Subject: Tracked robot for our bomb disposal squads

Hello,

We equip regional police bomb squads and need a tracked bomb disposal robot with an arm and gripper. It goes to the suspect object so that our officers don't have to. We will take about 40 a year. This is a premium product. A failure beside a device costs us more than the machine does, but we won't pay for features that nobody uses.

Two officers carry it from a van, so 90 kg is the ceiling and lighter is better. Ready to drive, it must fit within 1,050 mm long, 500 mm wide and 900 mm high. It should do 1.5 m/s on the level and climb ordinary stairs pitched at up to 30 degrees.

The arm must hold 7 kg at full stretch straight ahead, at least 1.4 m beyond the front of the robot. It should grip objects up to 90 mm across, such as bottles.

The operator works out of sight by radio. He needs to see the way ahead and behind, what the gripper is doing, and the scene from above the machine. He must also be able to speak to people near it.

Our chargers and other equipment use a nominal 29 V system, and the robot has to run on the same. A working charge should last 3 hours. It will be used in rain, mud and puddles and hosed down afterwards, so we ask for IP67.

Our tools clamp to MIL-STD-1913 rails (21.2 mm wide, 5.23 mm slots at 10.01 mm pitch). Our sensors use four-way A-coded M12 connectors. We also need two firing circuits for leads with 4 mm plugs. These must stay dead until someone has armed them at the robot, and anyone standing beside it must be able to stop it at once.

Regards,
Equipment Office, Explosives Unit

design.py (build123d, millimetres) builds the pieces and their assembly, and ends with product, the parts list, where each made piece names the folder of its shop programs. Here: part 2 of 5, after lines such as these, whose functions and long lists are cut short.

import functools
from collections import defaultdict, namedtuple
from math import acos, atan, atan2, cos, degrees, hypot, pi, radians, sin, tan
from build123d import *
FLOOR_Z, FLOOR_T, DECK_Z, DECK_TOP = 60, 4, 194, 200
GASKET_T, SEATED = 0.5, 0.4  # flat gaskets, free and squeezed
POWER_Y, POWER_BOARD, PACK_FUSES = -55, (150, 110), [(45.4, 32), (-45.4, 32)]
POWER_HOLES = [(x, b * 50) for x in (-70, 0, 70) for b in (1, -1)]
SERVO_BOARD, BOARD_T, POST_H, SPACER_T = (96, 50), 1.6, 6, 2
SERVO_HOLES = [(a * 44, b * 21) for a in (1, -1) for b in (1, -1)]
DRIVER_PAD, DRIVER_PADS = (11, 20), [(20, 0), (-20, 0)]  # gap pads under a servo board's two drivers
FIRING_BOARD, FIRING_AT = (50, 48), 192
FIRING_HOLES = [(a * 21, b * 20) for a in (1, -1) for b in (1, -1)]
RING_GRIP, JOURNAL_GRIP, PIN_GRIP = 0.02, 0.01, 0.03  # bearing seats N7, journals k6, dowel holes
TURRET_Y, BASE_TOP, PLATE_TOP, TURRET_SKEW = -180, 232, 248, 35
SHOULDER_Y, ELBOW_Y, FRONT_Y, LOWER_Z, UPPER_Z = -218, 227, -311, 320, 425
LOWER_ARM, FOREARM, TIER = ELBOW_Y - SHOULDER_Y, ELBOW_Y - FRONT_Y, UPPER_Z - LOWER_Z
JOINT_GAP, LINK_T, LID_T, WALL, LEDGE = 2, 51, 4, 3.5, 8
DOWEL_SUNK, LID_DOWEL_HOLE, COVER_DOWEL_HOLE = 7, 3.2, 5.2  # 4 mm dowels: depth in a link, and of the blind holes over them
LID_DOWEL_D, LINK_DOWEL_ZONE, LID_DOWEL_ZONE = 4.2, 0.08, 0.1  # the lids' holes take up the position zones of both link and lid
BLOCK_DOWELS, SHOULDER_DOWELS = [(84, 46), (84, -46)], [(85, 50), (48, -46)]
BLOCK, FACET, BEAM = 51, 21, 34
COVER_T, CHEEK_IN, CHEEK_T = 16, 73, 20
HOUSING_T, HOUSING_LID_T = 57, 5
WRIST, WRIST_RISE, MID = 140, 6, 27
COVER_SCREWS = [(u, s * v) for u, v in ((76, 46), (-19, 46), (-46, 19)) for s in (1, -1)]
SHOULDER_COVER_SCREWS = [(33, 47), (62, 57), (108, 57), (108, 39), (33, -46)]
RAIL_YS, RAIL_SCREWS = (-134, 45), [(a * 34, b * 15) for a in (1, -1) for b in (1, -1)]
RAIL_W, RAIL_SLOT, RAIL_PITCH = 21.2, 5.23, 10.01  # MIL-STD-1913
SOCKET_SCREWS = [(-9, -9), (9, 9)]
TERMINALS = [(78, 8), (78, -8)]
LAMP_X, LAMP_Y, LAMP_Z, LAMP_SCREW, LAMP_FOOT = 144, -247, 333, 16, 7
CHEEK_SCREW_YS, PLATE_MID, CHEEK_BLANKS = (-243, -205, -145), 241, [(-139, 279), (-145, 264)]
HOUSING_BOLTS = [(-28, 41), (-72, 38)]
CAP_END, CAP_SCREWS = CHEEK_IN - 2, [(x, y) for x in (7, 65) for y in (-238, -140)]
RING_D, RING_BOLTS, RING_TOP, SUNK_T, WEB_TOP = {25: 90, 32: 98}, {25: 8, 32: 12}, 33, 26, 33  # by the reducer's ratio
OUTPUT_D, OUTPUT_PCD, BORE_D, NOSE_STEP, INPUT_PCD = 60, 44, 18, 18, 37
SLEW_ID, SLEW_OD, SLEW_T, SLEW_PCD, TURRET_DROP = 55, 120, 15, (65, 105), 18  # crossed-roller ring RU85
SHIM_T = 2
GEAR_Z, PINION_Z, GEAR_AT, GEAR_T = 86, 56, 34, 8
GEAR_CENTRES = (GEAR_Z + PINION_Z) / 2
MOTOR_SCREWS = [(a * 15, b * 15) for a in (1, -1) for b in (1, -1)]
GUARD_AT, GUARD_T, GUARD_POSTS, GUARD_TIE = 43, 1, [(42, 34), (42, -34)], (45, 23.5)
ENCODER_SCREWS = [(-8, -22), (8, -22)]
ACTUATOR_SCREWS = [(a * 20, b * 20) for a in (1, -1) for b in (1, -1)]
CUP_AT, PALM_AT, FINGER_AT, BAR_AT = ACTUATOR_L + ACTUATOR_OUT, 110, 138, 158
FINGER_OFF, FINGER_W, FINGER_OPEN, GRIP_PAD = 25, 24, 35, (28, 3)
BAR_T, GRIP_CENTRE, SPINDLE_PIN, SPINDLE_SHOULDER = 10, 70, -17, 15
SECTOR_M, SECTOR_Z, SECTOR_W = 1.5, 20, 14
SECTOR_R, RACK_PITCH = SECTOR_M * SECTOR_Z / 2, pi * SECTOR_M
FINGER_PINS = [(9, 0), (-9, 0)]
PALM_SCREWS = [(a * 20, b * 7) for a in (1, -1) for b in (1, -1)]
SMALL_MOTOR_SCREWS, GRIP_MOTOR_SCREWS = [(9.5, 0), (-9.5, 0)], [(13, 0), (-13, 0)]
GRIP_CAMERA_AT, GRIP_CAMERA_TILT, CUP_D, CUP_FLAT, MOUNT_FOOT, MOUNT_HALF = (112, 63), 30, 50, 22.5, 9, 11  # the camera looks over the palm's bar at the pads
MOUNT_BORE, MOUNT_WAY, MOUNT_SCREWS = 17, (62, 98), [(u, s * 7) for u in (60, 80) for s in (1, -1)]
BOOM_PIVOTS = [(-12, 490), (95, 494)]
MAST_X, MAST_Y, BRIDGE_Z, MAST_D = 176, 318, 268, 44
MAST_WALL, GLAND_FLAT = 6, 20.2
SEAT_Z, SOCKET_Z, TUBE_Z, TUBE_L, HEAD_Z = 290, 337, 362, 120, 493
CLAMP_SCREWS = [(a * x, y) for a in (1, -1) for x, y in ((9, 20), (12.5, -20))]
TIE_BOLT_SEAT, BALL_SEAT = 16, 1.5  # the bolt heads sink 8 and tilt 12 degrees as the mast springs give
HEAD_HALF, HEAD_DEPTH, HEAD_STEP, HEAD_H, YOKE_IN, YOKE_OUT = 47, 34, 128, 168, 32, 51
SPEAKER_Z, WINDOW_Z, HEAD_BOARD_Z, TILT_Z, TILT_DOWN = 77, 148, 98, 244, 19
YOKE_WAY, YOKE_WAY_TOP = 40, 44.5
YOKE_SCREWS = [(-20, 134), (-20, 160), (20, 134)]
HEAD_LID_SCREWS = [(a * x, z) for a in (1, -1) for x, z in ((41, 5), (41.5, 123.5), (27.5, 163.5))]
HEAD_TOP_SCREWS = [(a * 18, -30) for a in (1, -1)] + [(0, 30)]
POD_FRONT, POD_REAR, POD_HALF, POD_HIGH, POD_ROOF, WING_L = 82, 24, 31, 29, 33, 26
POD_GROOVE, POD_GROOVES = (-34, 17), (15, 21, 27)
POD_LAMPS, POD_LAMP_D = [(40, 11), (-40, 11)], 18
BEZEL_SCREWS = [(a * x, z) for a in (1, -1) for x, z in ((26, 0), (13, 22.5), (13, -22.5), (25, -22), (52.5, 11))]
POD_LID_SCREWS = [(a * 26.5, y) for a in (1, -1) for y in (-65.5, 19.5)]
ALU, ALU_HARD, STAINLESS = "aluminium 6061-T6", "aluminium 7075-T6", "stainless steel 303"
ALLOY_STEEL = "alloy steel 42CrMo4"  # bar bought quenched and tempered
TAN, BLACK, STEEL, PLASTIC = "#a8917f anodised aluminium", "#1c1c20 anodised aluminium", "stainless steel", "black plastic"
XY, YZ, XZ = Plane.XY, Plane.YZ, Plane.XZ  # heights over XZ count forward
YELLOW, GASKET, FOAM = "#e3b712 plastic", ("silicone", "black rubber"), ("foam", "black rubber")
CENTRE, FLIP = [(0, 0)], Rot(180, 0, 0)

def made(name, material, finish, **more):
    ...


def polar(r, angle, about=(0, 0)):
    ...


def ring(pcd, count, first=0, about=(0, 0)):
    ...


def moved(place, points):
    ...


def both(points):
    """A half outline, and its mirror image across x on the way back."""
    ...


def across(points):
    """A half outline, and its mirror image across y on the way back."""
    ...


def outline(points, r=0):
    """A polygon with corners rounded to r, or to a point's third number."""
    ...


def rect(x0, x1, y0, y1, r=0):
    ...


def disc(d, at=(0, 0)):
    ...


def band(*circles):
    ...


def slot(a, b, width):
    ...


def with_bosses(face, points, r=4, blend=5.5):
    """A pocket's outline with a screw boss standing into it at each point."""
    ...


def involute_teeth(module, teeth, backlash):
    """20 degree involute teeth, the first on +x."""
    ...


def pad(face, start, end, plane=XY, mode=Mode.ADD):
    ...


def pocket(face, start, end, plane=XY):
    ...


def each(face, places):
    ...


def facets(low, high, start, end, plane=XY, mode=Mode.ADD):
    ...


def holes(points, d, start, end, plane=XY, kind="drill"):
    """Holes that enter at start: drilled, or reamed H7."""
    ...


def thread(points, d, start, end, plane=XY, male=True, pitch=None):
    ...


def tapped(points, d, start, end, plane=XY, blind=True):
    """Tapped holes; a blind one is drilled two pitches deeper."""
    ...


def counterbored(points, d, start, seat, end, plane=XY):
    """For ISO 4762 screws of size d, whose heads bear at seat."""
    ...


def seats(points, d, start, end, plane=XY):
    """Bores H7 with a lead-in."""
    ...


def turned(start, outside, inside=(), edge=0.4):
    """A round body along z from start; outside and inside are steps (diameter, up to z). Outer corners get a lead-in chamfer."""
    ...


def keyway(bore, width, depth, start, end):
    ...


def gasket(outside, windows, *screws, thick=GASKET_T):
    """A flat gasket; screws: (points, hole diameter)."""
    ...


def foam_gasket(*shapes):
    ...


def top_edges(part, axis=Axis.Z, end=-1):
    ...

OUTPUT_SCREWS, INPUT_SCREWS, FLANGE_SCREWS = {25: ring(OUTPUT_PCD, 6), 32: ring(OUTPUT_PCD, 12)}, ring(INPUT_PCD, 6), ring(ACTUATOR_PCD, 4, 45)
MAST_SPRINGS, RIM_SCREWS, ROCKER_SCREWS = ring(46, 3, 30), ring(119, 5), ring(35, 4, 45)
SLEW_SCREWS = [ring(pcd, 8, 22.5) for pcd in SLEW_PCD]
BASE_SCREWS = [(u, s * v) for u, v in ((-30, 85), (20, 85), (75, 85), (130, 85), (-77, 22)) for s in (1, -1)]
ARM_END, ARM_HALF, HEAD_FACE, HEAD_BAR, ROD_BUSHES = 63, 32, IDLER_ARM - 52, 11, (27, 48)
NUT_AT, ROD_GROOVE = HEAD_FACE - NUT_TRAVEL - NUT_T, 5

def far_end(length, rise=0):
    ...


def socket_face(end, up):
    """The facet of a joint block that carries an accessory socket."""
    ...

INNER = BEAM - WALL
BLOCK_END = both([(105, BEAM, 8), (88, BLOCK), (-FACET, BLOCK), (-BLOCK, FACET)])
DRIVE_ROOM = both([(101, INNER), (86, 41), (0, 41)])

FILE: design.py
PLAIN_ROOM = both([(101, INNER), (86, 41), (-17, 41), (-41, 17)])
ELBOW_ROOM = both([(101, INNER), (86, 41), (50.5, 41)])
BLOCK_RELIEF, RAIL_WALL = both([(77, 30), (60, 47), (-11, 47), (-28, 30)]), 5
TOP_FACE = Plane((0, BEAM, MID), (1, 0, 0), (0, 1, 0))
NEAR = Pos(0, 0)


def turned_round(points, length, rise=0):
    return [(length - q[0], rise - q[1], *q[2:]) for q in points]


def ring_screws(size):
    return ring(RING_D[size] - 9, RING_BOLTS[size], 180 / RING_BOLTS[size])


def drive_seat(end, size, top, motor=NEAR):
    """Seats of the reducer and its nose, and the holes for gearmotor and guard.."""
    at, low = moved(end, CENTRE), end.position.Z
    ledge = low + LEDGE
    pocket(disc(RING_D[size] + 1, at[0]), top, ledge + 5)
    holes(at, RING_D[size], ledge + 5, ledge, kind="bore")
    seats(at, RING_D[size] - NOSE_STEP, ledge, low)
    tapped(moved(end, ring_screws(size)), 4, ledge, low, blind=False)
    tapped(moved(end, GUARD_POSTS) + moved(end * Pos(GEAR_CENTRES, 0) * motor, MOTOR_SCREWS), 3, ledge, low, blind=low > 0)


def sunk_drive_seat(end, size):
    """The elbow's reducer is too wide to pass the cover's screws: it goes in from the joint's face and is bolted to a web.."""
    at = moved(end, CENTRE)
    pocket(end * rect(0, 70, -41, 41, 6.5), LINK_T, WEB_TOP)
    pocket(disc(GEAR_Z + 5, at[0]), LINK_T, WEB_TOP)
    pocket(disc(46, at[0]), WEB_TOP, SUNK_T)
    seats(at, RING_D[size], 0, SUNK_T)
    tapped(moved(end, ring_screws(size)), 4, SUNK_T, WEB_TOP, blind=False)
    pocket(each(disc(3.3), moved(end, ring_screws(size))), WEB_TOP, WEB_TOP + 2.5)  # run-out of the tap drill
    tapped(moved(end, GUARD_POSTS), 3, WEB_TOP, WEB_TOP - 7)
    tapped(moved(end * Pos(GEAR_CENTRES, 0), MOTOR_SCREWS), 3, LEDGE, 0, blind=False)


def output_seat(end, size):
    """Where the next joint's output flange is spigoted and bolted.."""
    at = moved(end, CENTRE)
    seats(at, OUTPUT_D, 0, 2)
    pocket(disc(24, at[0]), LEDGE, 2)
    holes(moved(end, OUTPUT_SCREWS[size]), 6.6, LEDGE, 2)


def socket_seat(end, up, past_gear=False):
    facet = end * Rot(0, 0, up * 135)
    pocket(facet * slot((38, 0), (45.5, 0), 9), LINK_T, GUARD_AT if past_gear else MID - 4)  # way for its wires
    if past_gear:
        holes(moved(facet, [(48.2, 0)]), 3.3, GUARD_AT, MID)
    holes(CENTRE, 10, 0, -11, socket_face(end, up))
    tapped(SOCKET_SCREWS, 3, 0, -11, socket_face(end, up), blind=False)


def board_seat(u, points=SERVO_HOLES, pedestals=()):
    """Room under a board between its screws; pedestals stay standing under the drivers and lead their heat into the link."""
    half = points[0][0] - 4
    pocket(rect(u - half, u + half, -25.5, 25.5, 6), LEDGE, 3)
    if pedestals:
        pad(each(driver_pad(), moved(Pos(u, 0), pedestals)), 3, LEDGE)
    tapped(moved(Pos(u, 0), points), 3, LEDGE, 2.7)


def driver_pad():
    return rect(-DRIVER_PAD[0] / 2, DRIVER_PAD[0] / 2, -DRIVER_PAD[1] / 2, DRIVER_PAD[1] / 2, 1)


def dowel_seats(points):
    """The lid lies metal to metal, and its dowels close the box: 140 N m of twist puts 2 kN on each, 190 MPa in the lid.."""
    holes(points, 4 - PIN_GRIP, LINK_T, LINK_T - DOWEL_SUNK - 0.5, kind="ream")


def edge_screws(*places):
    return [(u, s * INNER) for u in places for s in (1, -1)]


SHOULDER_END = [(205, BEAM, 8), (130, 64), (45, 64), (FACET, 52, 8), (-FACET - 1, 52), (-52, FACET + 1), (-52, -FACET - 1), (-FACET - 1, -52), (95, -52), (140, -BEAM, 8)]
LOWER_OUTLINE, LOWER_SCREWS = SHOULDER_END + turned_round(BLOCK_END, LOWER_ARM), [(150, -INNER)] + edge_screws(225, 298)
FOREARM_OUTLINE, FOREARM_SCREWS = BLOCK_END + turned_round(BLOCK_END, FOREARM), edge_screws(130, 224, 308, 404)
KNEES = (246, 413)  # where the middle arm bends
KNEE_SHIFT = tan(atan2(TIER, KNEES[1] - KNEES[0]) / 2)


def cranked(end, half):
    flank = lambda v: [(KNEES[0] - v * KNEE_SHIFT, v, 20), (KNEES[1] - v * KNEE_SHIFT, TIER + v, 20)]
    return end + flank(-half) + turned_round(end, FOREARM, TIER) + flank(half)[::-1]


def along_crank(*shares):
    return [(KNEES[0] + (KNEES[1] - KNEES[0]) * f - s * INNER * KNEE_SHIFT, TIER * f + s * INNER) for f in shares for s in (1, -1)]


MIDDLE_SCREWS = along_crank(0.2, 0.8) + edge_screws(130, 205)
WRIST_OUTLINE, WRIST_SCREWS, WRIST_BOARD = BLOCK_END + [(WRIST, -BEAM), (WRIST, BEAM)], [(WRIST - 5, s * 29) for s in (1, -1)], 78
BOOM_GLAND = -42 - FRONT_Y
LOWER_DOWELS, FOREARM_DOWELS = edge_screws(128, 190, 262), edge_screws(182, 250, 356)
MIDDLE_DOWELS = edge_screws(180) + along_crank(0.08, 0.5, 0.92)
SHOULDER_RING_SCREWS = ring(105, 8, 22.5)[2:6]  # in the block's corners, round the reducer


def lower_room():
    return with_bosses(outline(DRIVE_ROOM + turned_round(ELBOW_ROOM, LOWER_ARM), 6.5), LOWER_SCREWS + LOWER_DOWELS)


def middle_room():
    return with_bosses(outline(cranked(PLAIN_ROOM, INNER), 6.5), MIDDLE_SCREWS + MIDDLE_DOWELS)


def forearm_room():
    """Its top wall is thicker, for the rails' threads."""
    return with_bosses(outline([(u, BEAM - RAIL_WALL if v == INNER else v) for u, v in DRIVE_ROOM + turned_round(DRIVE_ROOM, FOREARM)], 6.5), FOREARM_SCREWS + FOREARM_DOWELS)


def wrist_room():
    return outline(PLAIN_ROOM + [(WRIST - 10, -INNER), (WRIST - 10, INNER)], 6.5)


def underside(end, v):
    return Plane(end * Plane((0, v, 0), (1, 0, 0), (0, v, 0)).location)


BLOCK_SCREWS = [(underside(end, v), [(u, -w * v / abs(v)) for u in (42, 68) for w in (14, 36)]) for end, v in ((NEAR, -BLOCK - 1), (far_end(LOWER_ARM), BLOCK))]  # they blank mounting holes


@made("Lower arm", ALU_HARD, TAN)
def make_lower_arm():
    far = far_end(LOWER_ARM)
    with BuildPart() as p:
        pad(outline(LOWER_OUTLINE, 3), 0, LINK_T)
        pocket(lower_room(), LINK_T, LEDGE)
        pocket(outline([(116, 36), (192, 36, 5.5), (129, 60), (116, 60)], 6), LINK_T, 3)
        pocket(each(rect(104, 168, -25.5, 25.5, 6), [NEAR, far]), LEDGE, 3)
        drive_seat(NEAR, 32, LINK_T)
        sunk_drive_seat(far, 32)
        board_seat(LOWER_ARM / 2, pedestals=DRIVER_PADS)
        dowel_seats(SHOULDER_DOWELS + LOWER_DOWELS + moved(far, BLOCK_DOWELS))
        for face, points in BLOCK_SCREWS:
            tapped(points, 3, 0, -6, face)
        tapped(LOWER_SCREWS + SHOULDER_RING_SCREWS, 3, LINK_T, LINK_T - 7)
        tapped(SHOULDER_COVER_SCREWS + moved(far, COVER_SCREWS), 4, LINK_T, LINK_T - 9)
    return p.part


@made("Middle arm", ALU_HARD, TAN)
def make_middle_arm():
    far = far_end(FOREARM, TIER)
    with BuildPart() as p:
        pad(outline(cranked(BLOCK_END, BEAM), 3), 0, LINK_T)
        pocket(middle_room(), LINK_T, LEDGE)
        pocket(each(outline(BLOCK_RELIEF, 8.5), [NEAR, far]), LINK_T, LEDGE)
        pocket(outline(cranked(both([(45, 25.5)]), 25.5), 6.5), LEDGE, 3)
        for end, up, size in ((NEAR, 1, 32), (far, -1, 25)):
            output_seat(end, size)
            socket_seat(end, up)
        dowel_seats(BLOCK_DOWELS + MIDDLE_DOWELS + moved(far, BLOCK_DOWELS))
        tapped(MIDDLE_SCREWS, 3, LINK_T, LINK_T - 7)
        tapped(COVER_SCREWS + moved(far, COVER_SCREWS), 4, LINK_T, LINK_T - 9)
    return p.part


@made("Forearm", ALU_HARD, TAN)
def make_forearm():
    far = far_end(FOREARM)
    with BuildPart() as p:
        pad(outline(FOREARM_OUTLINE, 3), 0, LINK_T)
        pocket(forearm_room(), LINK_T, LEDGE)
        pocket(each(outline(BLOCK_RELIEF, 8.5), [NEAR, far]), LINK_T, LEDGE + 5)
        for end, reach in ((NEAR, 164), (far, 214)):
            pocket(end * rect(104, reach, -25.5, 25.5, 6), LEDGE, 3)
        for end, up in ((NEAR, 1), (far, -1)):
            drive_seat(end, 25, LINK_T)
            socket_seat(end, up, past_gear=True)
        board_seat(FOREARM / 2, pedestals=DRIVER_PADS)
        board_seat(FIRING_AT, FIRING_HOLES)
        dowel_seats(BLOCK_DOWELS + FOREARM_DOWELS + moved(far, BLOCK_DOWELS))
        tapped(FOREARM_SCREWS, 3, LINK_T, LINK_T - 7)
        tapped(COVER_SCREWS + moved(far, COVER_SCREWS), 4, LINK_T, LINK_T - 9)
        tapped([q for y in RAIL_YS for q in moved(Pos(y - FRONT_Y, 0), RAIL_SCREWS)], 4, 0, -RAIL_WALL, TOP_FACE, blind=False)
        holes([(BOOM_GLAND, 0)], 8, 0, -RAIL_WALL, TOP_FACE)
    return p.part


@made("Wrist", ALU_HARD, TAN)
def make_wrist():
    with BuildPart() as p:
        pad(outline(WRIST_OUTLINE, 3), 0, LINK_T)
        pocket(wrist_room(), LINK_T, LEDGE)
        pocket(outline(BLOCK_RELIEF, 8.5), LINK_T, LEDGE)
        output_seat(NEAR, 25)
        socket_seat(NEAR, 1)
        board_seat(WRIST_BOARD)
        dowel_seats(BLOCK_DOWELS)
        tapped(WRIST_SCREWS, 3, LINK_T, LINK_T - 7)
        tapped(COVER_SCREWS, 4, LINK_T, LINK_T - 9)
        pocket(slot((-12, MID), (12, MID), 18), WRIST, WRIST - 10, YZ)
        tapped(moved(Pos(0, MID), ACTUATOR_SCREWS), 4, WRIST, WRIST - 7, YZ)
    return p.part


JOINT_WINDOW = both([(60, 36), (-15, 36), (-36, 15)])


def link_lid(points, ends, small, large, dowels, rails=(), terminals=(), cover_dowels=()):
    with BuildPart() as p:
        pad(outline(points, 3), 0, LID_T)
        pocket(each(outline(JOINT_WINDOW, 6), ends), 0, LID_T)
        holes(small, 3.4, LID_T, 0)
        holes(large, 4.5, LID_T, 0)
        holes(dowels, LID_DOWEL_D, 0, LID_DOWEL_HOLE, kind="flat")
        if rails:
            holes([q for u in rails for q in moved(Pos(u, 0), RAIL_SCREWS)], 5.4, LID_T, 0, kind="ream")  # for M4 clinch nuts
        if terminals:
            tapped(terminals, 8, LID_T, 0, blind=False)  # for the posts' insulating bushes
        if cover_dowels:
            holes(cover_dowels, LID_DOWEL_D, 0, LID_T, kind="flat")
    return p.part


@made("Lower arm lid", ALU, TAN)
def make_lower_arm_lid():
    far = far_end(LOWER_ARM)
    return link_lid(LOWER_OUTLINE, [NEAR, far], LOWER_SCREWS + SHOULDER_RING_SCREWS, SHOULDER_COVER_SCREWS + moved(far, COVER_SCREWS),
                    LOWER_DOWELS + moved(far, BLOCK_DOWELS), [RAIL_YS[1] - SHOULDER_Y], cover_dowels=SHOULDER_DOWELS)


@made("Middle arm lid", ALU, TAN)
def make_middle_arm_lid():
    far = far_end(FOREARM, TIER)
    return link_lid(cranked(BLOCK_END, BEAM), [NEAR, far], MIDDLE_SCREWS, COVER_SCREWS + moved(far, COVER_SCREWS), BLOCK_DOWELS + MIDDLE_DOWELS + moved(far, BLOCK_DOWELS))


@made("Forearm lid", ALU, TAN)
def make_forearm_lid():
    far = far_end(FOREARM)
    return link_lid(FOREARM_OUTLINE, [NEAR, far], FOREARM_SCREWS, COVER_SCREWS + moved(far, COVER_SCREWS), BLOCK_DOWELS + FOREARM_DOWELS + moved(far, BLOCK_DOWELS),
                    [y - FRONT_Y for y in RAIL_YS], TERMINALS + moved(far, TERMINALS))


@made("Wrist lid", ALU, TAN)
def make_wrist_lid():
    return link_lid(WRIST_OUTLINE, [NEAR], WRIST_SCREWS, COVER_SCREWS, BLOCK_DOWELS)


@made("Socket gasket", *GASKET)
def make_socket_gasket():
    return gasket(rect(-12, 12, -12, 12, 3), [disc(10)], (SOCKET_SCREWS, 3.2))


@made("Chevron pad", "rubber EPDM", "#77797f rubber")
def make_chevron_pad():
    with BuildPart() as p:
        pad(outline([(0, 3), (24, 3), (38, 16), (28, 16), (22, 10), (8, 10)], 1), 0, 1)
    return p.part


COVER_OUTLINE = both([(67, 11, 5), (73, 17, 5), (88, 17), (88, 44), (81, BLOCK), (-FACET, BLOCK), (-BLOCK, FACET)])
SHOULDER_COVER_OUTLINE = [(115, 63), (45, 63), *SHOULDER_END[3:8], (62, -52), (80, 12, 6), (115, 30)]
COVER_RIM = 6


def crown(rise):
    """The cover's faceted crown at a height over its rim: long facets at 30 degrees, the others at 45."""
    side, end, corner = 41 - rise / tan(radians(30)), 41 - rise, (41 - rise) * 2 ** 0.5
    return outline(both([(65 - rise, side), (side - corner, side), (-end, corner - end)]))


def cover(points, screws):
    pad(outline(points, 3), 0, COVER_RIM)
    facets(crown(0), crown(COVER_T - COVER_RIM), COVER_RIM, COVER_T)
    pocket(outline(both([(58, 34), (-14, 34), (-34, 14)]), 6.5), 0, 5)
    pocket(rect(-24, 52, -21, 21, 12), 5, COVER_T - 3)
    holes(screws, 4.5, COVER_RIM, 0)


@made("Joint cover", ALU, BLACK)
def make_joint_cover():
    with BuildPart() as p:
        cover(COVER_OUTLINE, COVER_SCREWS)
        pocket(each(slot((-12, 0), (62, 0), 4.4), [(0, 14), (0, -14)]), COVER_T, COVER_T - 1.5)
        for s in (1, -1):
            pocket(each(slot((0, s * 3), (3, s * 7), 3.2), [(u, 0) for u in (-20, -10, 0)]), COVER_T, COVER_T - 1.5)
    return p.part


@made("Shoulder cover", ALU, BLACK)
def make_shoulder_cover():
    with BuildPart() as p:
        cover(SHOULDER_COVER_OUTLINE, SHOULDER_COVER_SCREWS)
        holes(SHOULDER_RING_SCREWS, 3.4, 0, COVER_RIM)
        holes(SHOULDER_DOWELS, 4.05, 0, COVER_DOWEL_HOLE, kind="flat")  # they centre the trunnion on the reducer's seat
        pad(disc(13.95), COVER_T, COVER_T + 13)  # trunnion in the cheek
        chamfer(top_edges(p.part), 0.8)
    return p.part


@made("Cover gasket", *GASKET)
def make_cover_gasket():
    return gasket(outline(COVER_OUTLINE, 3), [outline(JOINT_WINDOW, 6)], (COVER_SCREWS, 4.5))


@made("Input gear", "steel C45", "blackened steel")
def make_input_gear():
    with BuildPart() as p:
        turned(0, [(GEAR_Z + 2, GEAR_T)], [(30, 3), (76, GEAR_T)])
        pad(involute_teeth(1, GEAR_Z, 0.05), 0, GEAR_T, mode=Mode.INTERSECT)
        holes(INPUT_SCREWS, 3.4, 0, 3)
    return p.part


@made("Pinion", "steel C45", "blackened steel")
def make_pinion():
    with BuildPart() as p:
        turned(0, [(PINION_Z + 2, GEAR_T)], [(10, GEAR_T)])
        pad(involute_teeth(1, PINION_Z, 0.05), 0, GEAR_T, mode=Mode.INTERSECT)
        keyway(10, 3, 1.4, 0, GEAR_T)
        holes(ring(33, 6, 30), 12, 0, GEAR_T)
    return p.part


@made("Gear guard", ALU, "aluminium")
def make_gear_guard():
    """Keeps the wires off the gears."""
    with BuildPart() as p:
        pad(outline(both([(98, 27), (84, 39), (-16, 39), (-39, 16)]), 4), 0, GUARD_T)
        holes(CENTRE, 32, GUARD_T, 0)
        holes(GUARD_POSTS + ENCODER_SCREWS, 3.4, GUARD_T, 0)
        pocket(each(rect(-1.6, 1.6, -1, 1, 0.5), [(GUARD_TIE[0], s * GUARD_TIE[1] + e * 4) for s in (1, -1) for e in (1, -1)]), 0, GUARD_T)
    return p.part


TURRET_DRIVE, TURRET_MOTOR = Pos(0, 0, TURRET_DROP) * Rot(0, 0, TURRET_SKEW), Rot(0, 0, -90)
TEST_PORT = Plane((55, 78, 14), (1, 0, 0), (0, 1, 0))
BASE_SOCKETS = [Plane((-42, s * 62, 13), (0, 1, 0), (-1, 0, 0)) for s in (1, -1)]
HATCH_WINDOW = (95, 127, -41, 41, 6)
HATCH, HATCH_SCREWS = (84, 138, -52), [(u, k * 23.5) for u in (89, 133) for k in range(-2, 3)] + [(u, v) for u in (104, 118) for v in (-47, 47)]

@made("Turret base", ALU_HARD, TAN)
def make_turret_base():
    high = BASE_TOP - DECK_TOP
    with BuildPart() as p:
        pad(outline(both([(145, 68), (135, 78), (-42, 78), (-42, 46, 5.5), (-70, 34)]), 5), 0, high)
        chamfer(top_edges(p.part, end=0), 0.8)
        pocket(outline([(-70, 0), (-64, 0), (-70, 6)]), -40, 40, XZ)
        pad(outline(both([(145, 80), (133, 92), (-42, 92), (-42, 46, 5.5), (-84, 29)]), 5), high - 6, high)
        pocket(outline([(137, -71), (137, 71), (87, 71), (87, 22), (66, 8), (66, -27), (22, -71)], 8.5), high, LEDGE)
        pocket(Rot(0, 0, TURRET_SKEW) * outline([(0, -41), (93, -41), (93, 22), (60, 22), (48, 41), (0, 41)], 5.5), high, TURRET_DROP + LEDGE)
        pocket(each(disc(12), [(-29, 63.5), (-29, -63.5)]), high, LEDGE)  # for the sockets' leads
        pocket(disc(SLEW_OD + 0.04), 0, SLEW_T - 1)
        facets(disc(SLEW_OD + 1.24), disc(SLEW_OD + 0.04), 0, 0.6, mode=Mode.SUBTRACT)
        pocket(disc(95), SLEW_T - 1, TURRET_DROP)
        tapped(SLEW_SCREWS[1], 5, SLEW_T - 1, SLEW_T + 6.5)
        drive_seat(TURRET_DRIVE, 32, high, TURRET_MOTOR)
        tapped(CENTRE, 8, 0, -9, TEST_PORT)
        holes([(TEST_PORT.origin.X, 67)], 3, high, TEST_PORT.origin.Z + 1)  # the hull is leak-tested through it
        pocket(rect(HATCH[0] - 0.5, HATCH[1] + 0.5, HATCH[2] - 0.5, -HATCH[2] + 0.5, 5.5), 0, 3.5)
        pocket(rect(*HATCH_WINDOW), 3.5, LEDGE)
        tapped(HATCH_SCREWS, 3, 3.5, LEDGE, blind=False)
        holes(BASE_SCREWS, 5.5, high, high - 6)
        for face in BASE_SOCKETS:
            holes(CENTRE, 9, 0, -13, face)
            tapped(SOCKET_SCREWS, 3, 0, -6.5, face)
    return p.part


@made("Hatch", ALU, BLACK)
def make_hatch():
    with BuildPart() as p:
        pad(rect(HATCH[0], HATCH[1], HATCH[2], -HATCH[2], 5), 0, 2)
        holes(HATCH_SCREWS, 3.4, 2, 0)
    return p.part


@made("Hatch gasket", *GASKET)
def make_hatch_gasket():
    return gasket(rect(HATCH[0], HATCH[1], HATCH[2], -HATCH[2], 5), [rect(*HATCH_WINDOW)], (HATCH_SCREWS, 3.4))


FLANGE_Z = BASE_TOP - TURRET_DROP + 4
PLATE_Z, PLATE_RIGHT = BASE_TOP + JOINT_GAP, -JOINT_GAP / 2 - HOUSING_T
TURRET_BOLTS, HUB_Z = OUTPUT_SCREWS[32][::2], FLANGE_Z + SHIM_T
PLATE_SCREWS = [(y, PLATE_MID) for y in CHEEK_SCREW_YS]


@made("Turret plate", ALU_HARD, BLACK)
def make_turret_plate():
    axis = Pos(0, TURRET_Y)
    with BuildPart() as p:
        pad(rect(PLATE_RIGHT, CHEEK_IN, -255, -123, 5), PLATE_Z, PLATE_TOP)
        pad(disc(76, (0, TURRET_Y)), PLATE_Z, BASE_TOP + 1)
        pad(disc(SLEW_ID - 0.03, (0, TURRET_Y)), PLATE_Z, HUB_Z)  # through the slewing ring to the reducer
        chamfer(top_edges(p.part, end=0), 0.6)
        pocket(disc(28, (0, TURRET_Y)), HUB_Z, PLATE_TOP)
        counterbored(moved(axis, TURRET_BOLTS), 6, PLATE_TOP, PLATE_MID, HUB_Z)
        counterbored(moved(axis, SLEW_SCREWS[0]), 5, PLATE_TOP, PLATE_MID, BASE_TOP + 1)
        tapped([(-JOINT_GAP / 2 - w, SHOULDER_Y - u) for u, w in HOUSING_BOLTS], 8, PLATE_TOP, PLATE_Z, blind=False)
        tapped(CAP_SCREWS, 3, PLATE_TOP, PLATE_TOP - 7)
        tapped(PLATE_SCREWS, 5, CHEEK_IN, CHEEK_IN - 10, YZ)
        tapped(PLATE_SCREWS, 5, PLATE_RIGHT, PLATE_RIGHT + 10, YZ)
    return p.part


@made("Turret shim", "stainless steel 304", STEEL)
def make_turret_shim():
    """Ground at assembly to the measured step from the slewing ring to the reducer's flange, less the plate's hub, within 0.01:
    the plate then seats on both and strains neither bearing.."""
    with BuildPart() as p:
        pad(disc(SLEW_ID - 0.5), 0, SHIM_T)
        pocket(disc(28), 0, SHIM_T)
        holes(TURRET_BOLTS, 6.4, SHIM_T, 0)
    return p.part


@made("Turret cap", ALU, BLACK)
def make_turret_cap():
    with BuildPart() as p:
        pad(rect(-JOINT_GAP / 2, CAP_END, -244, -135, 2), 0, 13)
        pocket(rect(-10, CAP_END - 5, -231, -166, 3.5), 0, 11)  # cable way
        holes([(LEFT_LAMP_HOLE[0], LEFT_LAMP_HOLE[1] - PLATE_TOP)], 8, CAP_END, CAP_END - 5, YZ)
        counterbored(CAP_SCREWS, 3, 13, 5, 0)
    return p.part


HOUSING_FOOT = PLATE_TOP - LOWER_Z
HOUSING_OUTLINE = [(62, HOUSING_FOOT), (80, 44), (18, 36), (-13, 36), (-116, -12), (-95, HOUSING_FOOT)]
HOUSING_SCREWS = [(68, 35), (56, -64), (-10, -67), (-91, -66), (-109, -14), (5, 32.5)]


def facet_of(a, b, along, w):
    """The plane of a side face from corner a to corner b of an anticlockwise outline."""
    way = (Vector(b) - Vector(a)).normalized()
    return Plane(Vector(*a, w) + way * along, way, (way.Y, -way.X, 0))


CAMERA_FACE = facet_of(*HOUSING_OUTLINE[0:2], 70, HOUSING_T / 2)
PAD_FACE = facet_of(*HOUSING_OUTLINE[3:5], 54, HOUSING_T / 2)
REAR_FACE = facet_of(*HOUSING_OUTLINE[4:6], 26, HOUSING_T / 2)
HOUSING_ROOM = [(48, -62), (62, 29), (-12, 29), (-104, -17), (-87, -62)]
HOUSING_LID = HOUSING_OUTLINE + [(-92, PLATE_Z - LOWER_Z), (36, PLATE_Z - LOWER_Z)]
CAMERA_SCREWS, PAD_SCREWS = ring(37, 4, 45), [(44, 0), (-14, 0)]
LAMP_SCREWS = [(LAMP_Y + 8, LAMP_Z + s * LAMP_SCREW) for s in (1, -1)]
LEFT_LAMP_HOLE, RIGHT_LAMP_HOLE = (-222, 254), (-222, 285)


def on_housing(points):
    return [(SHOULDER_Y - y, z - LOWER_Z) for y, z in points]


@made("Shoulder housing", ALU_HARD, TAN)
def make_shoulder_housing():
    with BuildPart() as p:
        pad(outline([(*q, 8 if q == (18, 36) else 3) for q in HOUSING_OUTLINE]), 0, HOUSING_T)
        pocket(outline(HOUSING_ROOM, 6.5), HOUSING_T, LEDGE)
        output_seat(NEAR, 32)
        pocket(rect(-50, -26, -10, 26, 6), -HOUSING_FOOT, 61, XZ)  # cable way
        holes(HOUSING_BOLTS, 9, -HOUSING_FOOT, 62, XZ)
        pocket(each(disc(14.5), HOUSING_BOLTS), -36, 6, XZ)  # for the key
        pocket(each(slot((-64, 0), (-42, 0), 6.6), [(0, w) for w in (10, 28.5, 47)]), 70, 62, YZ)
        tapped(HOUSING_SCREWS, 3, HOUSING_T, HOUSING_T - 7)
        holes(CENTRE, 24, 0, -18, CAMERA_FACE)
        tapped(CAMERA_SCREWS, 3, 0, -7, CAMERA_FACE)
        holes([(37, v) for v in (-18, 0, 18)], 9, 0, -4, CAMERA_FACE)
        tapped(PAD_SCREWS, 3, 0, -10, PAD_FACE, blind=False)
        holes(CENTRE, 10, 0, -12, REAR_FACE)
        tapped(SOCKET_SCREWS, 3, 0, -6.5, REAR_FACE)
    return p.part


@made("Housing lid", ALU, TAN)
def make_housing_lid():
    with BuildPart() as p:
        pad(outline(HOUSING_LID, 3), 0, HOUSING_LID_T)
        holes(HOUSING_SCREWS, 3.6, HOUSING_LID_T, 0)
        holes(on_housing(PLATE_SCREWS), 5.5, HOUSING_LID_T, 0)
        holes(on_housing([RIGHT_LAMP_HOLE]), 8, HOUSING_LID_T, 0)
        tapped(on_housing(LAMP_SCREWS), 5, HOUSING_LID_T, 0, blind=False)
    return p.part


@made("Housing gasket", *GASKET)
def make_housing_gasket():
    return gasket(outline(HOUSING_LID, 3), [outline(HOUSING_ROOM, 6.5)], (HOUSING_SCREWS, 3.4), (on_housing(PLATE_SCREWS), 5.5))


@made("Chevron plate", ALU, TAN)
def make_chevron_plate():
    with BuildPart() as p:
        pad(rect(-50, 52, -24, 24, 4), 0, 3)
        for s in (1, -1):
            for a, b in (((0, s * 7), (22, s * 7)), ((22, s * 7), (34, s * 17))):
                pocket(each(slot(a, b, 4.4), [(-42, 0), (2, 0)]), 3, 2)
        holes(PAD_SCREWS, 3.4, 3, 0)
    return p.part


@made("Camera collar", ALU, TAN)
def make_camera_collar():
    with BuildPart() as p:
        turned(0, [(54, 6)], [(24.5, 6)], edge=1.5)
        holes(CAMERA_SCREWS, 3.4, 6, 0)
    return p.part


@made("Camera gasket", *GASKET)
def make_camera_gasket():
    return gasket(disc(44), [disc(24.5)], (CAMERA_SCREWS, 3.2))


@made("Cheek", ALU, TAN)
def make_cheek():
    with BuildPart() as p:
        pad(outline([(-255, PLATE_Z), (-135, PLATE_Z), (-115, 284), (-195, 370), (-247, 370), (-267, 348), (-262, 284, 12), (-270, 250)], 5), 0, CHEEK_T)
        chamfer(top_edges(p.part), 3)
        seats([(SHOULDER_Y, LOWER_Z)], 16, 0, 13)
        pocket(outline([(-250, 266), (-138, 256), (-128, 282), (-186, 344), (-204, 298), (-250, 298)], 6.5), 0, 14)
        counterbored(PLATE_SCREWS, 5, CHEEK_T, 8, 0)
        holes([LEFT_LAMP_HOLE], 8, CHEEK_T, 0)
        tapped(CHEEK_BLANKS, 4, CHEEK_T, 14, blind=False)
        tapped(LAMP_SCREWS, 5, CHEEK_T, CHEEK_T - 9)
    return p.part


LAMP_REACH = {1: LAMP_X - CHEEK_IN - CHEEK_T, -1: LAMP_X + PLATE_RIGHT - SEATED - HOUSING_LID_T}


def lamp_arm(reach):
    with BuildPart() as p:
        pad(outline(both([(reach + 10, 8, 6), (LAMP_FOOT, 8, 2.5), (LAMP_FOOT, 23, 2), (0, 23)])), -8, 8)
        holes([(reach, 0)], 6.6, 8, -8)
        holes([(s * LAMP_SCREW, 0) for s in (1, -1)], 5.5, 0, LAMP_FOOT, YZ)
    return p.part


@made("Left lamp arm", ALU, BLACK)
def make_left_lamp_arm():
    return lamp_arm(LAMP_REACH[1])


@made("Right lamp arm", ALU, BLACK)
def make_right_lamp_arm():
    return lamp_arm(LAMP_REACH[-1])


RAIL_NECK, RAIL_CROWN, RAIL_FOOT, RAIL_H, RAIL_FLANK = 15.6, 16.14, 3, 12.4, 3.07  # MIL-STD-1913: the neck is clear to 9.4 below the top
RAIL_WAIST = RAIL_H - RAIL_FLANK - (RAIL_W - RAIL_NECK) / 2
RAIL_SECTION = across([(RAIL_NECK / 2, RAIL_FOOT), (RAIL_NECK / 2, RAIL_WAIST), (RAIL_W / 2, RAIL_H - RAIL_FLANK), (RAIL_W / 2, RAIL_H - (RAIL_W - RAIL_CROWN) / 2), (RAIL_CROWN / 2, RAIL_H)])


@made("Rail", ALU, BLACK)
def make_rail():
    with BuildPart() as p:
        pad(outline(both([(45, 11), (40, 20, 4), (29, 20, 4), (22, 12), (-22, 12), (-29, 20, 4), (-40, 20, 4), (-45, 11)]), 0), 0, 3)
        fillet([e for e in p.edges().filter_by(Axis.Z) if abs(abs(e.center().X) - 22) < 0.1], 6)
        pad(outline(RAIL_SECTION), -45, 45, YZ)
        pocket(each(rect(-RAIL_SLOT / 2, RAIL_SLOT / 2, -12, 12), [(k * RAIL_PITCH - 3.5 * RAIL_PITCH, 0) for k in range(8)]), RAIL_H, RAIL_H - 3)
        holes(RAIL_SCREWS, 4.5, 3, 0)
    return p.part


# ======================================================================== Gripper
@made("Palm cup", ALU, BLACK)
def make_palm_cup():
    length = PALM_AT - CUP_AT
    with BuildPart() as p:
        turned(0, [(CUP_D, length)], [(15, 5), (35, length)])
        holes(FLANGE_SCREWS, 4.5, 0, 5)
        tapped(PALM_SCREWS, 4, length, length - 10)
        pocket(rect(-15, 15, CUP_FLAT, 30), 0, length)
        holes([(0, MOUNT_WAY[0] - CUP_AT)], 6, -CUP_FLAT, -16, XZ)
        tapped([(v, u - CUP_AT) for u, v in MOUNT_SCREWS], 3, -CUP_FLAT, -15, XZ, blind=False)
    return p.part


MOUNT_FACE = Plane(Pos(GRIP_CAMERA_AT[0], 0, GRIP_CAMERA_AT[1]) * Rot(0, GRIP_CAMERA_TILT, 0) * YZ.location)
MOUNT_HEAD = Pos(*GRIP_CAMERA_AT) * Rot(0, 0, -GRIP_CAMERA_TILT)
MOUNT_SET_SCREW = moved(MOUNT_HEAD, [(-5, 0)])


@made("Camera mount", ALU, BLACK)
def make_camera_mount():
    """It turns with the gripper, so the camera always looks in between the fingers."""
    foot, start = CUP_FLAT + MOUNT_FOOT, CUP_AT + 6
    head = moved(MOUNT_HEAD, [(0, -MOUNT_HALF), (0, MOUNT_HALF), (-23, MOUNT_HALF), (-23, -MOUNT_HALF)])
    with BuildPart() as p:
        pad(outline([(start, CUP_FLAT), (head[0][0], CUP_FLAT), (*head[0], 3.5), (*head[1], 1), (*head[2], 4), (*head[3], 4), (head[3][0], foot, 3.5), (start, foot, 2)]), -MOUNT_HALF, MOUNT_HALF, XZ)
        pocket(slot(*[(u, 0) for u in MOUNT_WAY], 6.4), CUP_FLAT, foot - 2)
        holes(CENTRE, 12, 0, -MOUNT_BORE, MOUNT_FACE)
        with Locations(MOUNT_FACE.offset(-MOUNT_BORE)):
            Cone(0, 6, 3.6, align=(Align.CENTER, Align.CENTER, Align.MAX), mode=Mode.SUBTRACT)
        holes([(MOUNT_WAY[1], 0)], 6, foot - 2, GRIP_CAMERA_AT[1] + 5)
        holes(MOUNT_SCREWS, 3.4, CUP_FLAT, foot)
        tapped(MOUNT_SET_SCREW, 5, MOUNT_HALF, 5, XZ, blind=False)
    return p.part


BAR_SCREWS = [(0, 17.5), (0, -17.5)]


@made("Palm", ALU_HARD, BLACK)
def make_palm():
    pivots, base, front = [(0, s * FINGER_OFF) for s in (1, -1)], PALM_AT - FINGER_AT, BAR_AT - FINGER_AT
    with BuildPart() as p:
        pad(outline(both([(front, 22, 3), (8, 37, 8), (-10, 37, 8), (base, 26, 2)])), -23, 23)
        pocket(rect(-40, 40, -FINGER_W / 2 - 0.2, FINGER_W / 2 + 0.2), front, base + 8, YZ)
        holes(pivots, 8 - PIN_GRIP, 23, -23, kind="ream")
        holes(CENTRE, 9, base + 8, base, YZ)
        counterbored(PALM_SCREWS, 4, base + 8, base + 4, base, YZ)
        counterbored(GRIP_MOTOR_SCREWS, 3, base + 8, base + 4, base, YZ)
        tapped(BAR_SCREWS, 4, front, front - 10, YZ)
    return p.part


@made("Palm bar", "phosphor bronze", "#26221f blackened bronze")
def make_palm_bar():
    """Takes the spindle's journal and its thrust.."""
    with BuildPart() as p:
        pad(rect(-10, 10, -23, 23, 3), 0, BAR_T)
        holes(CENTRE, 8, BAR_T, 0, kind="ream")
        counterbored(BAR_SCREWS, 4, BAR_T, 5, 0)
    return p.part


@made("Grip spindle", "phosphor bronze", "bronze")
def make_grip_spindle():  # M12 x 1.5 locks itself
    collar = 0.4 + PALM_AT + 8 - FINGER_AT
    with BuildPart() as p:
        turned(collar, [(11.96, SPINDLE_SHOULDER), (7.95, BAR_AT + BAR_T - 1 - FINGER_AT)], [(8, -11.5), (0, BAR_AT + BAR_T - 1 - FINGER_AT)])
        thread(CENTRE, 12, SPINDLE_SHOULDER, SPINDLE_PIN + 1)
        holes([(0, SPINDLE_PIN)], 3 - PIN_GRIP, 6, -6, XZ, "ream")
    return p.part


RACK_LINE, RACK_ENDS = FINGER_OFF - SECTOR_R, (-3 * RACK_PITCH, RACK_PITCH)


@made("Rack nut", ALLOY_STEEL, "blackened steel")
def make_rack_nut():
    """Slides between the palm's cheeks, with a rack for each finger.."""
    flank = lambda v: RACK_PITCH / 4 + 0.05 + v * tan(radians(20))
    gap = outline(both([(RACK_LINE + v, flank(v)) for v in (-1.25 * SECTOR_M, 1.25 * SECTOR_M)]))
    with BuildPart() as p:
        pad(rect(-FINGER_W / 2 - 0.15, FINGER_W / 2 + 0.15, -RACK_LINE - SECTOR_M, RACK_LINE + SECTOR_M), *RACK_ENDS)
        pocket(each(gap, [Pos(0, k * RACK_PITCH) * Rot(0, 0, a) for k in range(-3, 2) for a in (0, 180)]), -FINGER_W, FINGER_W, YZ)
        tapped(CENTRE, 12, *RACK_ENDS[::-1], blind=False)
    return p.part


@made("Finger sector", ALLOY_STEEL, "blackened steel")
def make_finger_sector():  # 1470 N on a tooth at the peak torque: 220 MPa at its root
    half = SECTOR_W / 2
    with BuildPart() as p:
        pad(involute_teeth(SECTOR_M, SECTOR_Z, 0.1), -half, half)
        pad(band((0, 0, 12.9), (*polar(10, -140), 7), (*polar(12, -108), 7), (*polar(10, -76), 7)), -half, half, mode=Mode.INTERSECT)
        holes(CENTRE, 10, half, -half, kind="ream")
        holes(FINGER_PINS, 4, half, -half, kind="ream")
    return p.part


JAW = 0.2 + GRIP_PAD[1] - FINGER_OFF
JAW_FACES = [(58, -5), (90, JAW), (124, JAW)]


@made("Finger pad", "rubber NBR", "black rubber")
def make_finger_pad():
    with BuildPart() as p:
        pad(rect(0, GRIP_PAD[0], -FINGER_W / 2, FINGER_W / 2, 2), 0, GRIP_PAD[1])
    return p.part


@made("Finger", ALU_HARD, BLACK)
def make_finger():
    half = FINGER_W / 2
    with BuildPart() as p:
        pad(outline([(-13, -13, 12.9), (20, -13, 6), *[(*q, r) for q, r in zip(JAW_FACES, (10, 2, 1))], (124, -17, 2), (63, 14, 25), (-13, 13, 12.9)]), -half, half)
        pocket(rect(-30, 20, -SECTOR_W / 2 - 0.2, SECTOR_W / 2 + 0.2, 4.5), -15, 15, XZ)
        pocket(slot((78, 0), (102, 0), 8.5), -14, 26, XZ)
        pocket(each(disc(7), [(u, -19.2 + u * 0.21) for u in range(28, 53, 8)]), -half, half)
        holes([(32, 2), (45, 3), (58, 4)], 8, half, -half)
        holes(CENTRE, 8.5, half, -half)
        holes(FINGER_PINS, 4 - PIN_GRIP, half, -half, kind="ream")
    return p.part


# ======================================================================== Camera boom
BOOM_HALF, BOOM_OUT, BOOM_CAMERA_Z, BOOM_FRONT, BOOM_RING = 16, 23, 535, 44, (160, 564)
CLAMP_TOP, BOOM_WEB, BOOM_WAY_Z = UPPER_Z + BEAM + 18, (22, 54), 495
BOOM_SCREWS = [(0, RAIL_YS[1] + s * 16) for s in (1, -1)]


@made("Boom foot", ALU, BLACK)
def make_boom_foot():
    y, z = BOOM_PIVOTS[0]
    with BuildPart() as p:
        pad(band((y, z, z - CLAMP_TOP), (71, CLAMP_TOP + 1, 1), (71, CLAMP_TOP + 5, 1), (y + 24, CLAMP_TOP + 14, -8)), -BOOM_HALF, BOOM_HALF, YZ)
        for s in (1, -1):
            tapped(BOOM_PIVOTS[:1], 6, s * BOOM_HALF, s * (BOOM_HALF - 11), YZ)
        holes(BOOM_SCREWS, 4.5, CLAMP_TOP, CLAMP_TOP + 6)
    return p.part


@made("Boom link", ALU, BLACK)
def make_boom_link():
    (y0, z0), (y1, z1) = BOOM_PIVOTS
    with BuildPart() as p:
        pad(band((y0, z0, 13), (y0 + 28, z0 - 24, -20), (y1, z1, 10), (y0 + 26, z0 + 31, -20)), -BOOM_OUT, BOOM_OUT, YZ)
        for near, far in ((y0 - 25, BOOM_WEB[0]), (BOOM_WEB[1], y1 + 25)):
            pocket(rect(-BOOM_HALF - 1, BOOM_HALF + 1, near, far, 6.5), z0 - 20, z0 + 20)
        for s in (1, -1):
            holes(BOOM_PIVOTS, 6.1, s * BOOM_OUT, s * (BOOM_HALF + 1), YZ)
        holes([(0, BOOM_WAY_Z)], 6, -BOOM_WEB[0], -BOOM_WEB[1], XZ)  # for the camera's lead
    return p.part


@made("Boom head", ALU, BLACK)
def make_boom_head():
    y, z = BOOM_PIVOTS[1]
    with BuildPart() as p:
        pad(band((BOOM_FRONT + 2, 518, 2), (74, 509, -7), (y, z, 11), (116, 509, -7), (140, 522, 6), (*BOOM_RING, 14), (134, 561, -7), (BOOM_FRONT + 2, 552, 2)), -23, 23, YZ)
        for s in (1, -1):
            pocket(rect(40, 135, 470, 515), s * 23, s * BOOM_HALF, YZ)
            pocket(rect(128, 180, 505, 585) - disc(27, BOOM_RING), s * 23, s * 11, YZ)
            tapped([(y, z)], 6, s * BOOM_HALF, s * (BOOM_HALF - 11), YZ)
        holes([BOOM_RING], 20, 23, -23, YZ)
        holes([(0, BOOM_CAMERA_Z)], 24, -BOOM_FRONT, -120, XZ)
        holes([(0, 112)], 8, 505, BOOM_CAMERA_Z)
        tapped([(0, BOOM_FRONT + 10)], 5, 516, BOOM_CAMERA_Z - 11, blind=False)
    return p.part


# ======================================================================== Mast and camera head
PINCH_SCREWS = [(s * 7, -32) for s in (1, -1)]


@made("Tube clamp", ALU, BLACK)
def make_tube_clamp():
    """A slit collar on the bridge tube."""
    top = SEAT_Z - BRIDGE_Z
    with BuildPart() as p:
        pad(outline(across([(9, -40, 3), (9, -16, 6.5), (25, -16, 0.5), (25, top, 2)])), -17, 17, YZ)
        seats(CENTRE, 30.02, 17, -17, YZ)
        pocket(rect(-18, 18, -1, 1), -40, -14)
        holes(CLAMP_SCREWS, 5.5, top, -16.5)
        holes(PINCH_SCREWS, 5.5, 9, 1, XZ)
        tapped(PINCH_SCREWS, 5, -9, -1, XZ, blind=False)
    return p.part


def trefoil():
    return band(*[c for k, lobe in enumerate(MAST_SPRINGS) for c in ((*lobe, 19), (*polar(32, 90 + 120 * k), -6.5))])


@made("Spring seat", ALU, BLACK)
def make_spring_seat():
    with BuildPart() as p:
        pad(trefoil(), 0, 26)
        pocket(each(disc(35), MAST_SPRINGS), 26, 20)
        holes(MAST_SPRINGS, 16, 0, TIE_BOLT_SEAT, kind="flat")
        holes(MAST_SPRINGS, 10, TIE_BOLT_SEAT, 20)
        tapped(CLAMP_SCREWS, 5, 0, 13)
    return p.part


COLLAR_SCREWS = [Plane(Rot(0, 0, a) * YZ.location) for a in (-30, 90)]


@made("Mast socket", ALU, BLACK)
def make_mast_socket():
    floor = TUBE_Z - SOCKET_Z
    with BuildPart() as p:
        pad(trefoil(), 0, floor)
        pad(disc(50), floor, 50)
        seats(CENTRE, MAST_D + 0.1, 50, floor)
        pocket(each(disc(35), MAST_SPRINGS), 0, 6)
        tapped(MAST_SPRINGS, 6, 6, 19)
        for face in COLLAR_SCREWS:
            holes([(0, floor + 12)], 4.5, 25, 21, face)
    return p.part


MAST_PORT = Plane((0, 0, 35), (0, -1, 0), (-1, 0, 0))


@made("Mast tube", ALU, BLACK)
def make_mast_tube():
    with BuildPart() as p:
        turned(0, [(MAST_D, TUBE_L)], [(MAST_D - 2 * MAST_WALL, TUBE_L - 10), (36, TUBE_L)], edge=0)
        pocket(rect(-12, 12, -9.5, 9.5), GLAND_FLAT, MAST_D, MAST_PORT)  # the gland's O-ring seals on this flat
        for face in COLLAR_SCREWS:
            tapped([(0, 12), (0, TUBE_L - 6)], 4, MAST_D / 2, 15, face, blind=False)
        tapped(CENTRE, 12, GLAND_FLAT, 14, MAST_PORT, blind=False)
    return p.part


@made("Mast cap", ALU, BLACK)
def make_mast_cap():
    with BuildPart() as p:
        turned(-12, [(52, 8)], [(MAST_D + 0.1, 0), (12.5, 8)])
        holes(FLANGE_SCREWS, 4.5, 8, 0)
        for face in COLLAR_SCREWS:
            holes([(0, -6)], 4.5, 26, 21, face)
    return p.part


HEAD_BOARD = Plane((0, -26, HEAD_BOARD_Z), (0, 0, 1), (0, 1, 0))
WINDOW_SCREWS = [(a * 17, WINDOW_Z + b * 8) for a in (1, -1) for b in (1, -1)]
SPEAKER_SCREWS = [(s * 34, SPEAKER_Z) for s in (1, -1)]
LEAD_HOLES = SPEAKER_HOLE, WINDOW_HOLE = (33, SPEAKER_Z + 14), (0, WINDOW_Z + 8)


HEAD_OUTLINE = across([(HEAD_HALF - 2, 0), (HEAD_HALF, 2), (HEAD_HALF, 108, 10), (YOKE_OUT, 120), (YOKE_OUT, HEAD_H)])
HEAD_ROOM = across([(42, 6, 14), (42, 124, 14), (28, 124, 0), (28, 164, 14)])


@made("Head", ALU, TAN)
def make_head():
    front, back = HEAD_DEPTH, -HEAD_DEPTH
    with BuildPart() as p:
        pad(outline(HEAD_OUTLINE), front, back, XZ)
        chamfer(top_edges(p.part, Axis.Y, 0), 2)
        pocket(each(rect(0, 20, -40, 40), [(YOKE_IN, 0), (-YOKE_IN - 20, 0)]), HEAD_H, HEAD_STEP)
        pocket(outline(HEAD_ROOM), back, 26, XZ)
        pocket(rect(-26, 26, HEAD_BOARD_Z - 40, HEAD_BOARD_Z + 40, 8.5), 26, 30, XZ)
        pocket(rect(-25, 25, -25, 25, 4), HEAD_H, 150)
        pocket(disc(38), 0, 6)
        tapped(ACTUATOR_SCREWS, 4, 0, 6, blind=False)
        tapped(SERVO_HOLES, 3, 0, -5.3, HEAD_BOARD)
        tapped(HEAD_LID_SCREWS, 3, back, back + 7, XZ)
        tapped(HEAD_TOP_SCREWS[:2], 3, HEAD_H, HEAD_H - 7)
        tapped(HEAD_TOP_SCREWS[2:], 3, HEAD_H, HEAD_H - 4, blind=False)
        tapped(WINDOW_SCREWS, 3, front, 26, XZ, blind=False)
        holes(SPEAKER_SCREWS, 4.5, front, 26, XZ)
        holes(LEAD_HOLES, 8, front, 26, XZ)
        holes([(-YOKE_WAY, 0)], 9, HEAD_STEP, 112, kind="flat")
        for s in (1, -1):
            for q, inside in zip(YOKE_SCREWS, (28, 25, 28)):
                tapped([q], 4, s * YOKE_IN, s * inside, YZ, blind=False)
            pocket(each(slot((-20, 0), (12, 4), 4.4), [(0, z) for z in range(60, 91, 10)]), s * HEAD_HALF, s * (HEAD_HALF - 3), YZ)
    return p.part


ANTENNAS, RADIO_BOX_SCREWS = [(34, 52), (-34, 52)], [(s * 45.5, 154) for s in (1, -1)]


@made("Head lid", ALU, TAN)
def make_head_lid():
    with BuildPart() as p:
        pad(outline(HEAD_OUTLINE), 0, 3)
        pocket(rect(-26, 26, 134, 154, 3), 0, 3)
        holes(HEAD_LID_SCREWS + RADIO_BOX_SCREWS, 3.4, 3, 0)
    return p.part


@made("Head gasket", *FOAM)
def make_head_gasket():
    return foam_gasket(outline(HEAD_OUTLINE), [outline(HEAD_ROOM)], (HEAD_LID_SCREWS, 3.4), (RADIO_BOX_SCREWS, 6.5))


@made("Radio box", ALU, TAN)
def make_radio_box():
    face = -HEAD_DEPTH - 3
    with BuildPart() as p:
        pad(rect(-49, 49, 128, 159, 3), face, face - 27, XZ)
        pocket(rect(-42, 42, 131, 156, 4.5), face, face - 24, XZ)
        tapped(RADIO_BOX_SCREWS, 3, face, face - 7, XZ)
        holes(ANTENNAS, 6.6, 159, 156)
    return p.part


@made("Head top", ALU, BLACK)
def make_head_top():
    with BuildPart() as p:
        pad(rect(-31, 31, -34, 34, 3), 0, 2)
        holes(HEAD_TOP_SCREWS, 3.4, 2, 0)
    return p.part


@made("Head top gasket", *GASKET)
def make_head_top_gasket():
    return gasket(rect(-31, 31, -34, 34, 3), [rect(-25, 25, -25, 25, 4)], (HEAD_TOP_SCREWS, 3.4))


def yoke_arm(s):
    inner, outer = s * YOKE_IN, s * YOKE_OUT
    pad(band((-30, HEAD_STEP + 2, 2), (30, HEAD_STEP + 2, 2), (24, HEAD_H, 8), (0, TILT_Z, 12), (-16, TILT_Z - 12, 8), (-35, HEAD_H + 11, -10), (-28, HEAD_H - 4, 4)), inner, outer, YZ)
    counterbored(YOKE_SCREWS, 4, outer, inner + s * 6, inner, YZ)


@made("Left yoke arm", ALU, TAN)
def make_left_yoke_arm():
    with BuildPart() as p:
        yoke_arm(1)
        chamfer(top_edges(p.part, Axis.X), 1.5)
        holes([(0, TILT_Z)], 6, YOKE_IN, HEAD_HALF, YZ, "ream")
        tapped([(YOKE_IN + 5, TILT_Z)], 5, -15, -2, XZ, blind=False)
    return p.part


@made("Right yoke arm", ALU, TAN)
def make_right_yoke_arm():
    with BuildPart() as p:
        yoke_arm(-1)
        chamfer(top_edges(p.part, Axis.X, 0), 1.5)
        seats([(0, TILT_Z)], 18, -YOKE_IN, -YOKE_IN - 17, YZ)
        holes(CENTRE, 9, -0.2, TILT_Z - 5 - HEAD_STEP, Plane((-YOKE_WAY, 0, HEAD_STEP), (0, 1, 0), (YOKE_WAY - YOKE_WAY_TOP, 0, TILT_Z - HEAD_STEP)))  # cable way
    return p.part


def pod_face(low):
    """The front of the pod: a wing for each lamp."""
    half = [(POD_HALF - 3, low + 3, 3), (POD_HALF + 7, -13, -7), (POD_LAMPS[0][0] + 2, POD_LAMPS[0][1], 16), (23, POD_ROOF - 6, 6)]
    return band(*across(half))


@made("Tilt pod", ALU, TAN)
def make_tilt_pod():
    low = 2 - POD_HIGH
    with BuildPart() as p:
        pad(rect(-POD_HALF, POD_HALF, WING_L - POD_FRONT, POD_REAR), low, POD_ROOF)
        chamfer([e for e in top_edges(p.part) if e.center().Y > POD_REAR - 1], 4)
        for s in (1, -1):
            pocket(outline([(s * (POD_HALF - 6), POD_ROOF), (s * POD_HALF, POD_ROOF), (s * POD_HALF, POD_ROOF - 3)]), POD_FRONT - WING_L, -POD_REAR, XZ)  # the roof's bevels
        pad(pod_face(low), POD_FRONT, POD_FRONT - WING_L, XZ)
        pocket(rect(-27, 27, -66, 20, 8), low, POD_ROOF - 6)
        for s in (1, -1):
            for z, floor in ((2, 52), (8, 55), (14, 55), (20, 52)):
                pocket(slot((6 - POD_FRONT, z), (WING_L - POD_FRONT + 2, z), 3.2), s * 60, s * floor, YZ)
            pocket(each(slot(*[(y, 0) for y in POD_GROOVE], 3.2), [(0, z) for z in POD_GROOVES]), s * POD_HALF, s * (POD_HALF - 1.5), YZ)
        pocket(disc(36), POD_FRONT, 60, XZ)
        pocket(slot(*POD_LAMPS, 9), POD_FRONT, POD_FRONT - 6, XZ)  # for the lamps' wires
        holes([(s * 22, POD_LAMPS[0][1]) for s in (1, -1)], 6, POD_FRONT - 6, 60, XZ)
        tapped(BEZEL_SCREWS, 3, POD_FRONT, POD_FRONT - 7, XZ)
        tapped(POD_LID_SCREWS, 3, 2 - POD_HIGH, 9 - POD_HIGH)
        holes(CENTRE, 16, -POD_HALF, -26, YZ, "ream")
        holes(CENTRE, 10, POD_HALF, POD_HALF - 2, YZ, "flat")  # seat of the shaft's seal
        holes(CENTRE, 7, POD_HALF - 2, 26, YZ)
        holes([(0, u) for u, _ in SMALL_MOTOR_SCREWS], 6.5, POD_HALF, POD_HALF - 2, YZ, "flat")
        holes([(0, u) for u, _ in SMALL_MOTOR_SCREWS], 3.4, POD_HALF - 2, 27, YZ)
    return p.part


POD_CAMERA_SCREWS = [(0, -56), (0, -36)]


@made("Pod lid", ALU, TAN)
def make_pod_lid():
    with BuildPart() as p:
        pad(rect(-POD_HALF, POD_HALF, -POD_FRONT, POD_REAR, 1), 0, 2)
        holes(POD_LID_SCREWS + POD_CAMERA_SCREWS, 3.4, 2, 0)
    return p.part


@made("Pod gasket", *GASKET)
def make_pod_gasket():  # it also beds the camera
    return gasket(rect(-POD_HALF, POD_HALF, -POD_FRONT, POD_REAR, 1), [], (POD_LID_SCREWS + POD_CAMERA_SCREWS, 3.4))


@made("Bezel", ALU, BLACK)
def make_bezel():
    with BuildPart() as p:
        pad(pod_face(-POD_HIGH), 0, 7)
        chamfer(top_edges(p.part), 1)
        pocket(disc(44), 7, 3)
        pocket(disc(36), 3, 0)
        holes(POD_LAMPS, POD_LAMP_D, 7, 0, kind="ream")
        holes(BEZEL_SCREWS, 3.4, 7, 0)
    return p.part

@made("Trunnion", "acetal (POM)", PLASTIC)
def make_trunnion():
    with BuildPart() as p:
        turned(-4, [(16.05, 0), (22, 0.9), (17.92, 2.4), (15.6, 4.6), (17.92, 8)], [(12.5, 8)], edge=0.3)
    return p.part


# ======================================================================== Boards and springs
def bare_board(size, points, pegs=()):
    with BuildPart() as p:
        pad(rect(-size[0] / 2, size[0] / 2, -size[1] / 2, size[1] / 2), 0, BOARD_T)
        holes(points, 3.2, BOARD_T, 0)
        for peg in pegs:
            holes([peg], 2.4, BOARD_T, 0)
    return p.part


@made("Servo board", "FR4", "green plastic")
def make_servo_board():
    return bare_board(SERVO_BOARD, SERVO_HOLES)


@made("Firing board", "FR4", "green plastic")
def make_firing_board():
    return bare_board(FIRING_BOARD, FIRING_HOLES)


@made("Power board", "FR4", "green plastic")
def make_power_board():
    return bare_board(POWER_BOARD, POWER_HOLES, PACK_FUSES)


TRACK_SPRING, MAST_SPRING = (23, 3.5, NUT_AT - ARM_END), (34, 4.5, 33)  # outside, wire, fitted length


def coil(outer, wire, length):
    with BuildPart() as p:
        turned(0, [(outer, length)], [(outer - 2 * wire, length)], edge=0)
    return p.part


@made("Track spring", "spring steel", "#1d3f86 paint")
def make_track_spring():
    return coil(*TRACK_SPRING)


@made("Mast spring", "stainless steel 304", STEEL)
def make_mast_spring():
    return coil(*MAST_SPRING)
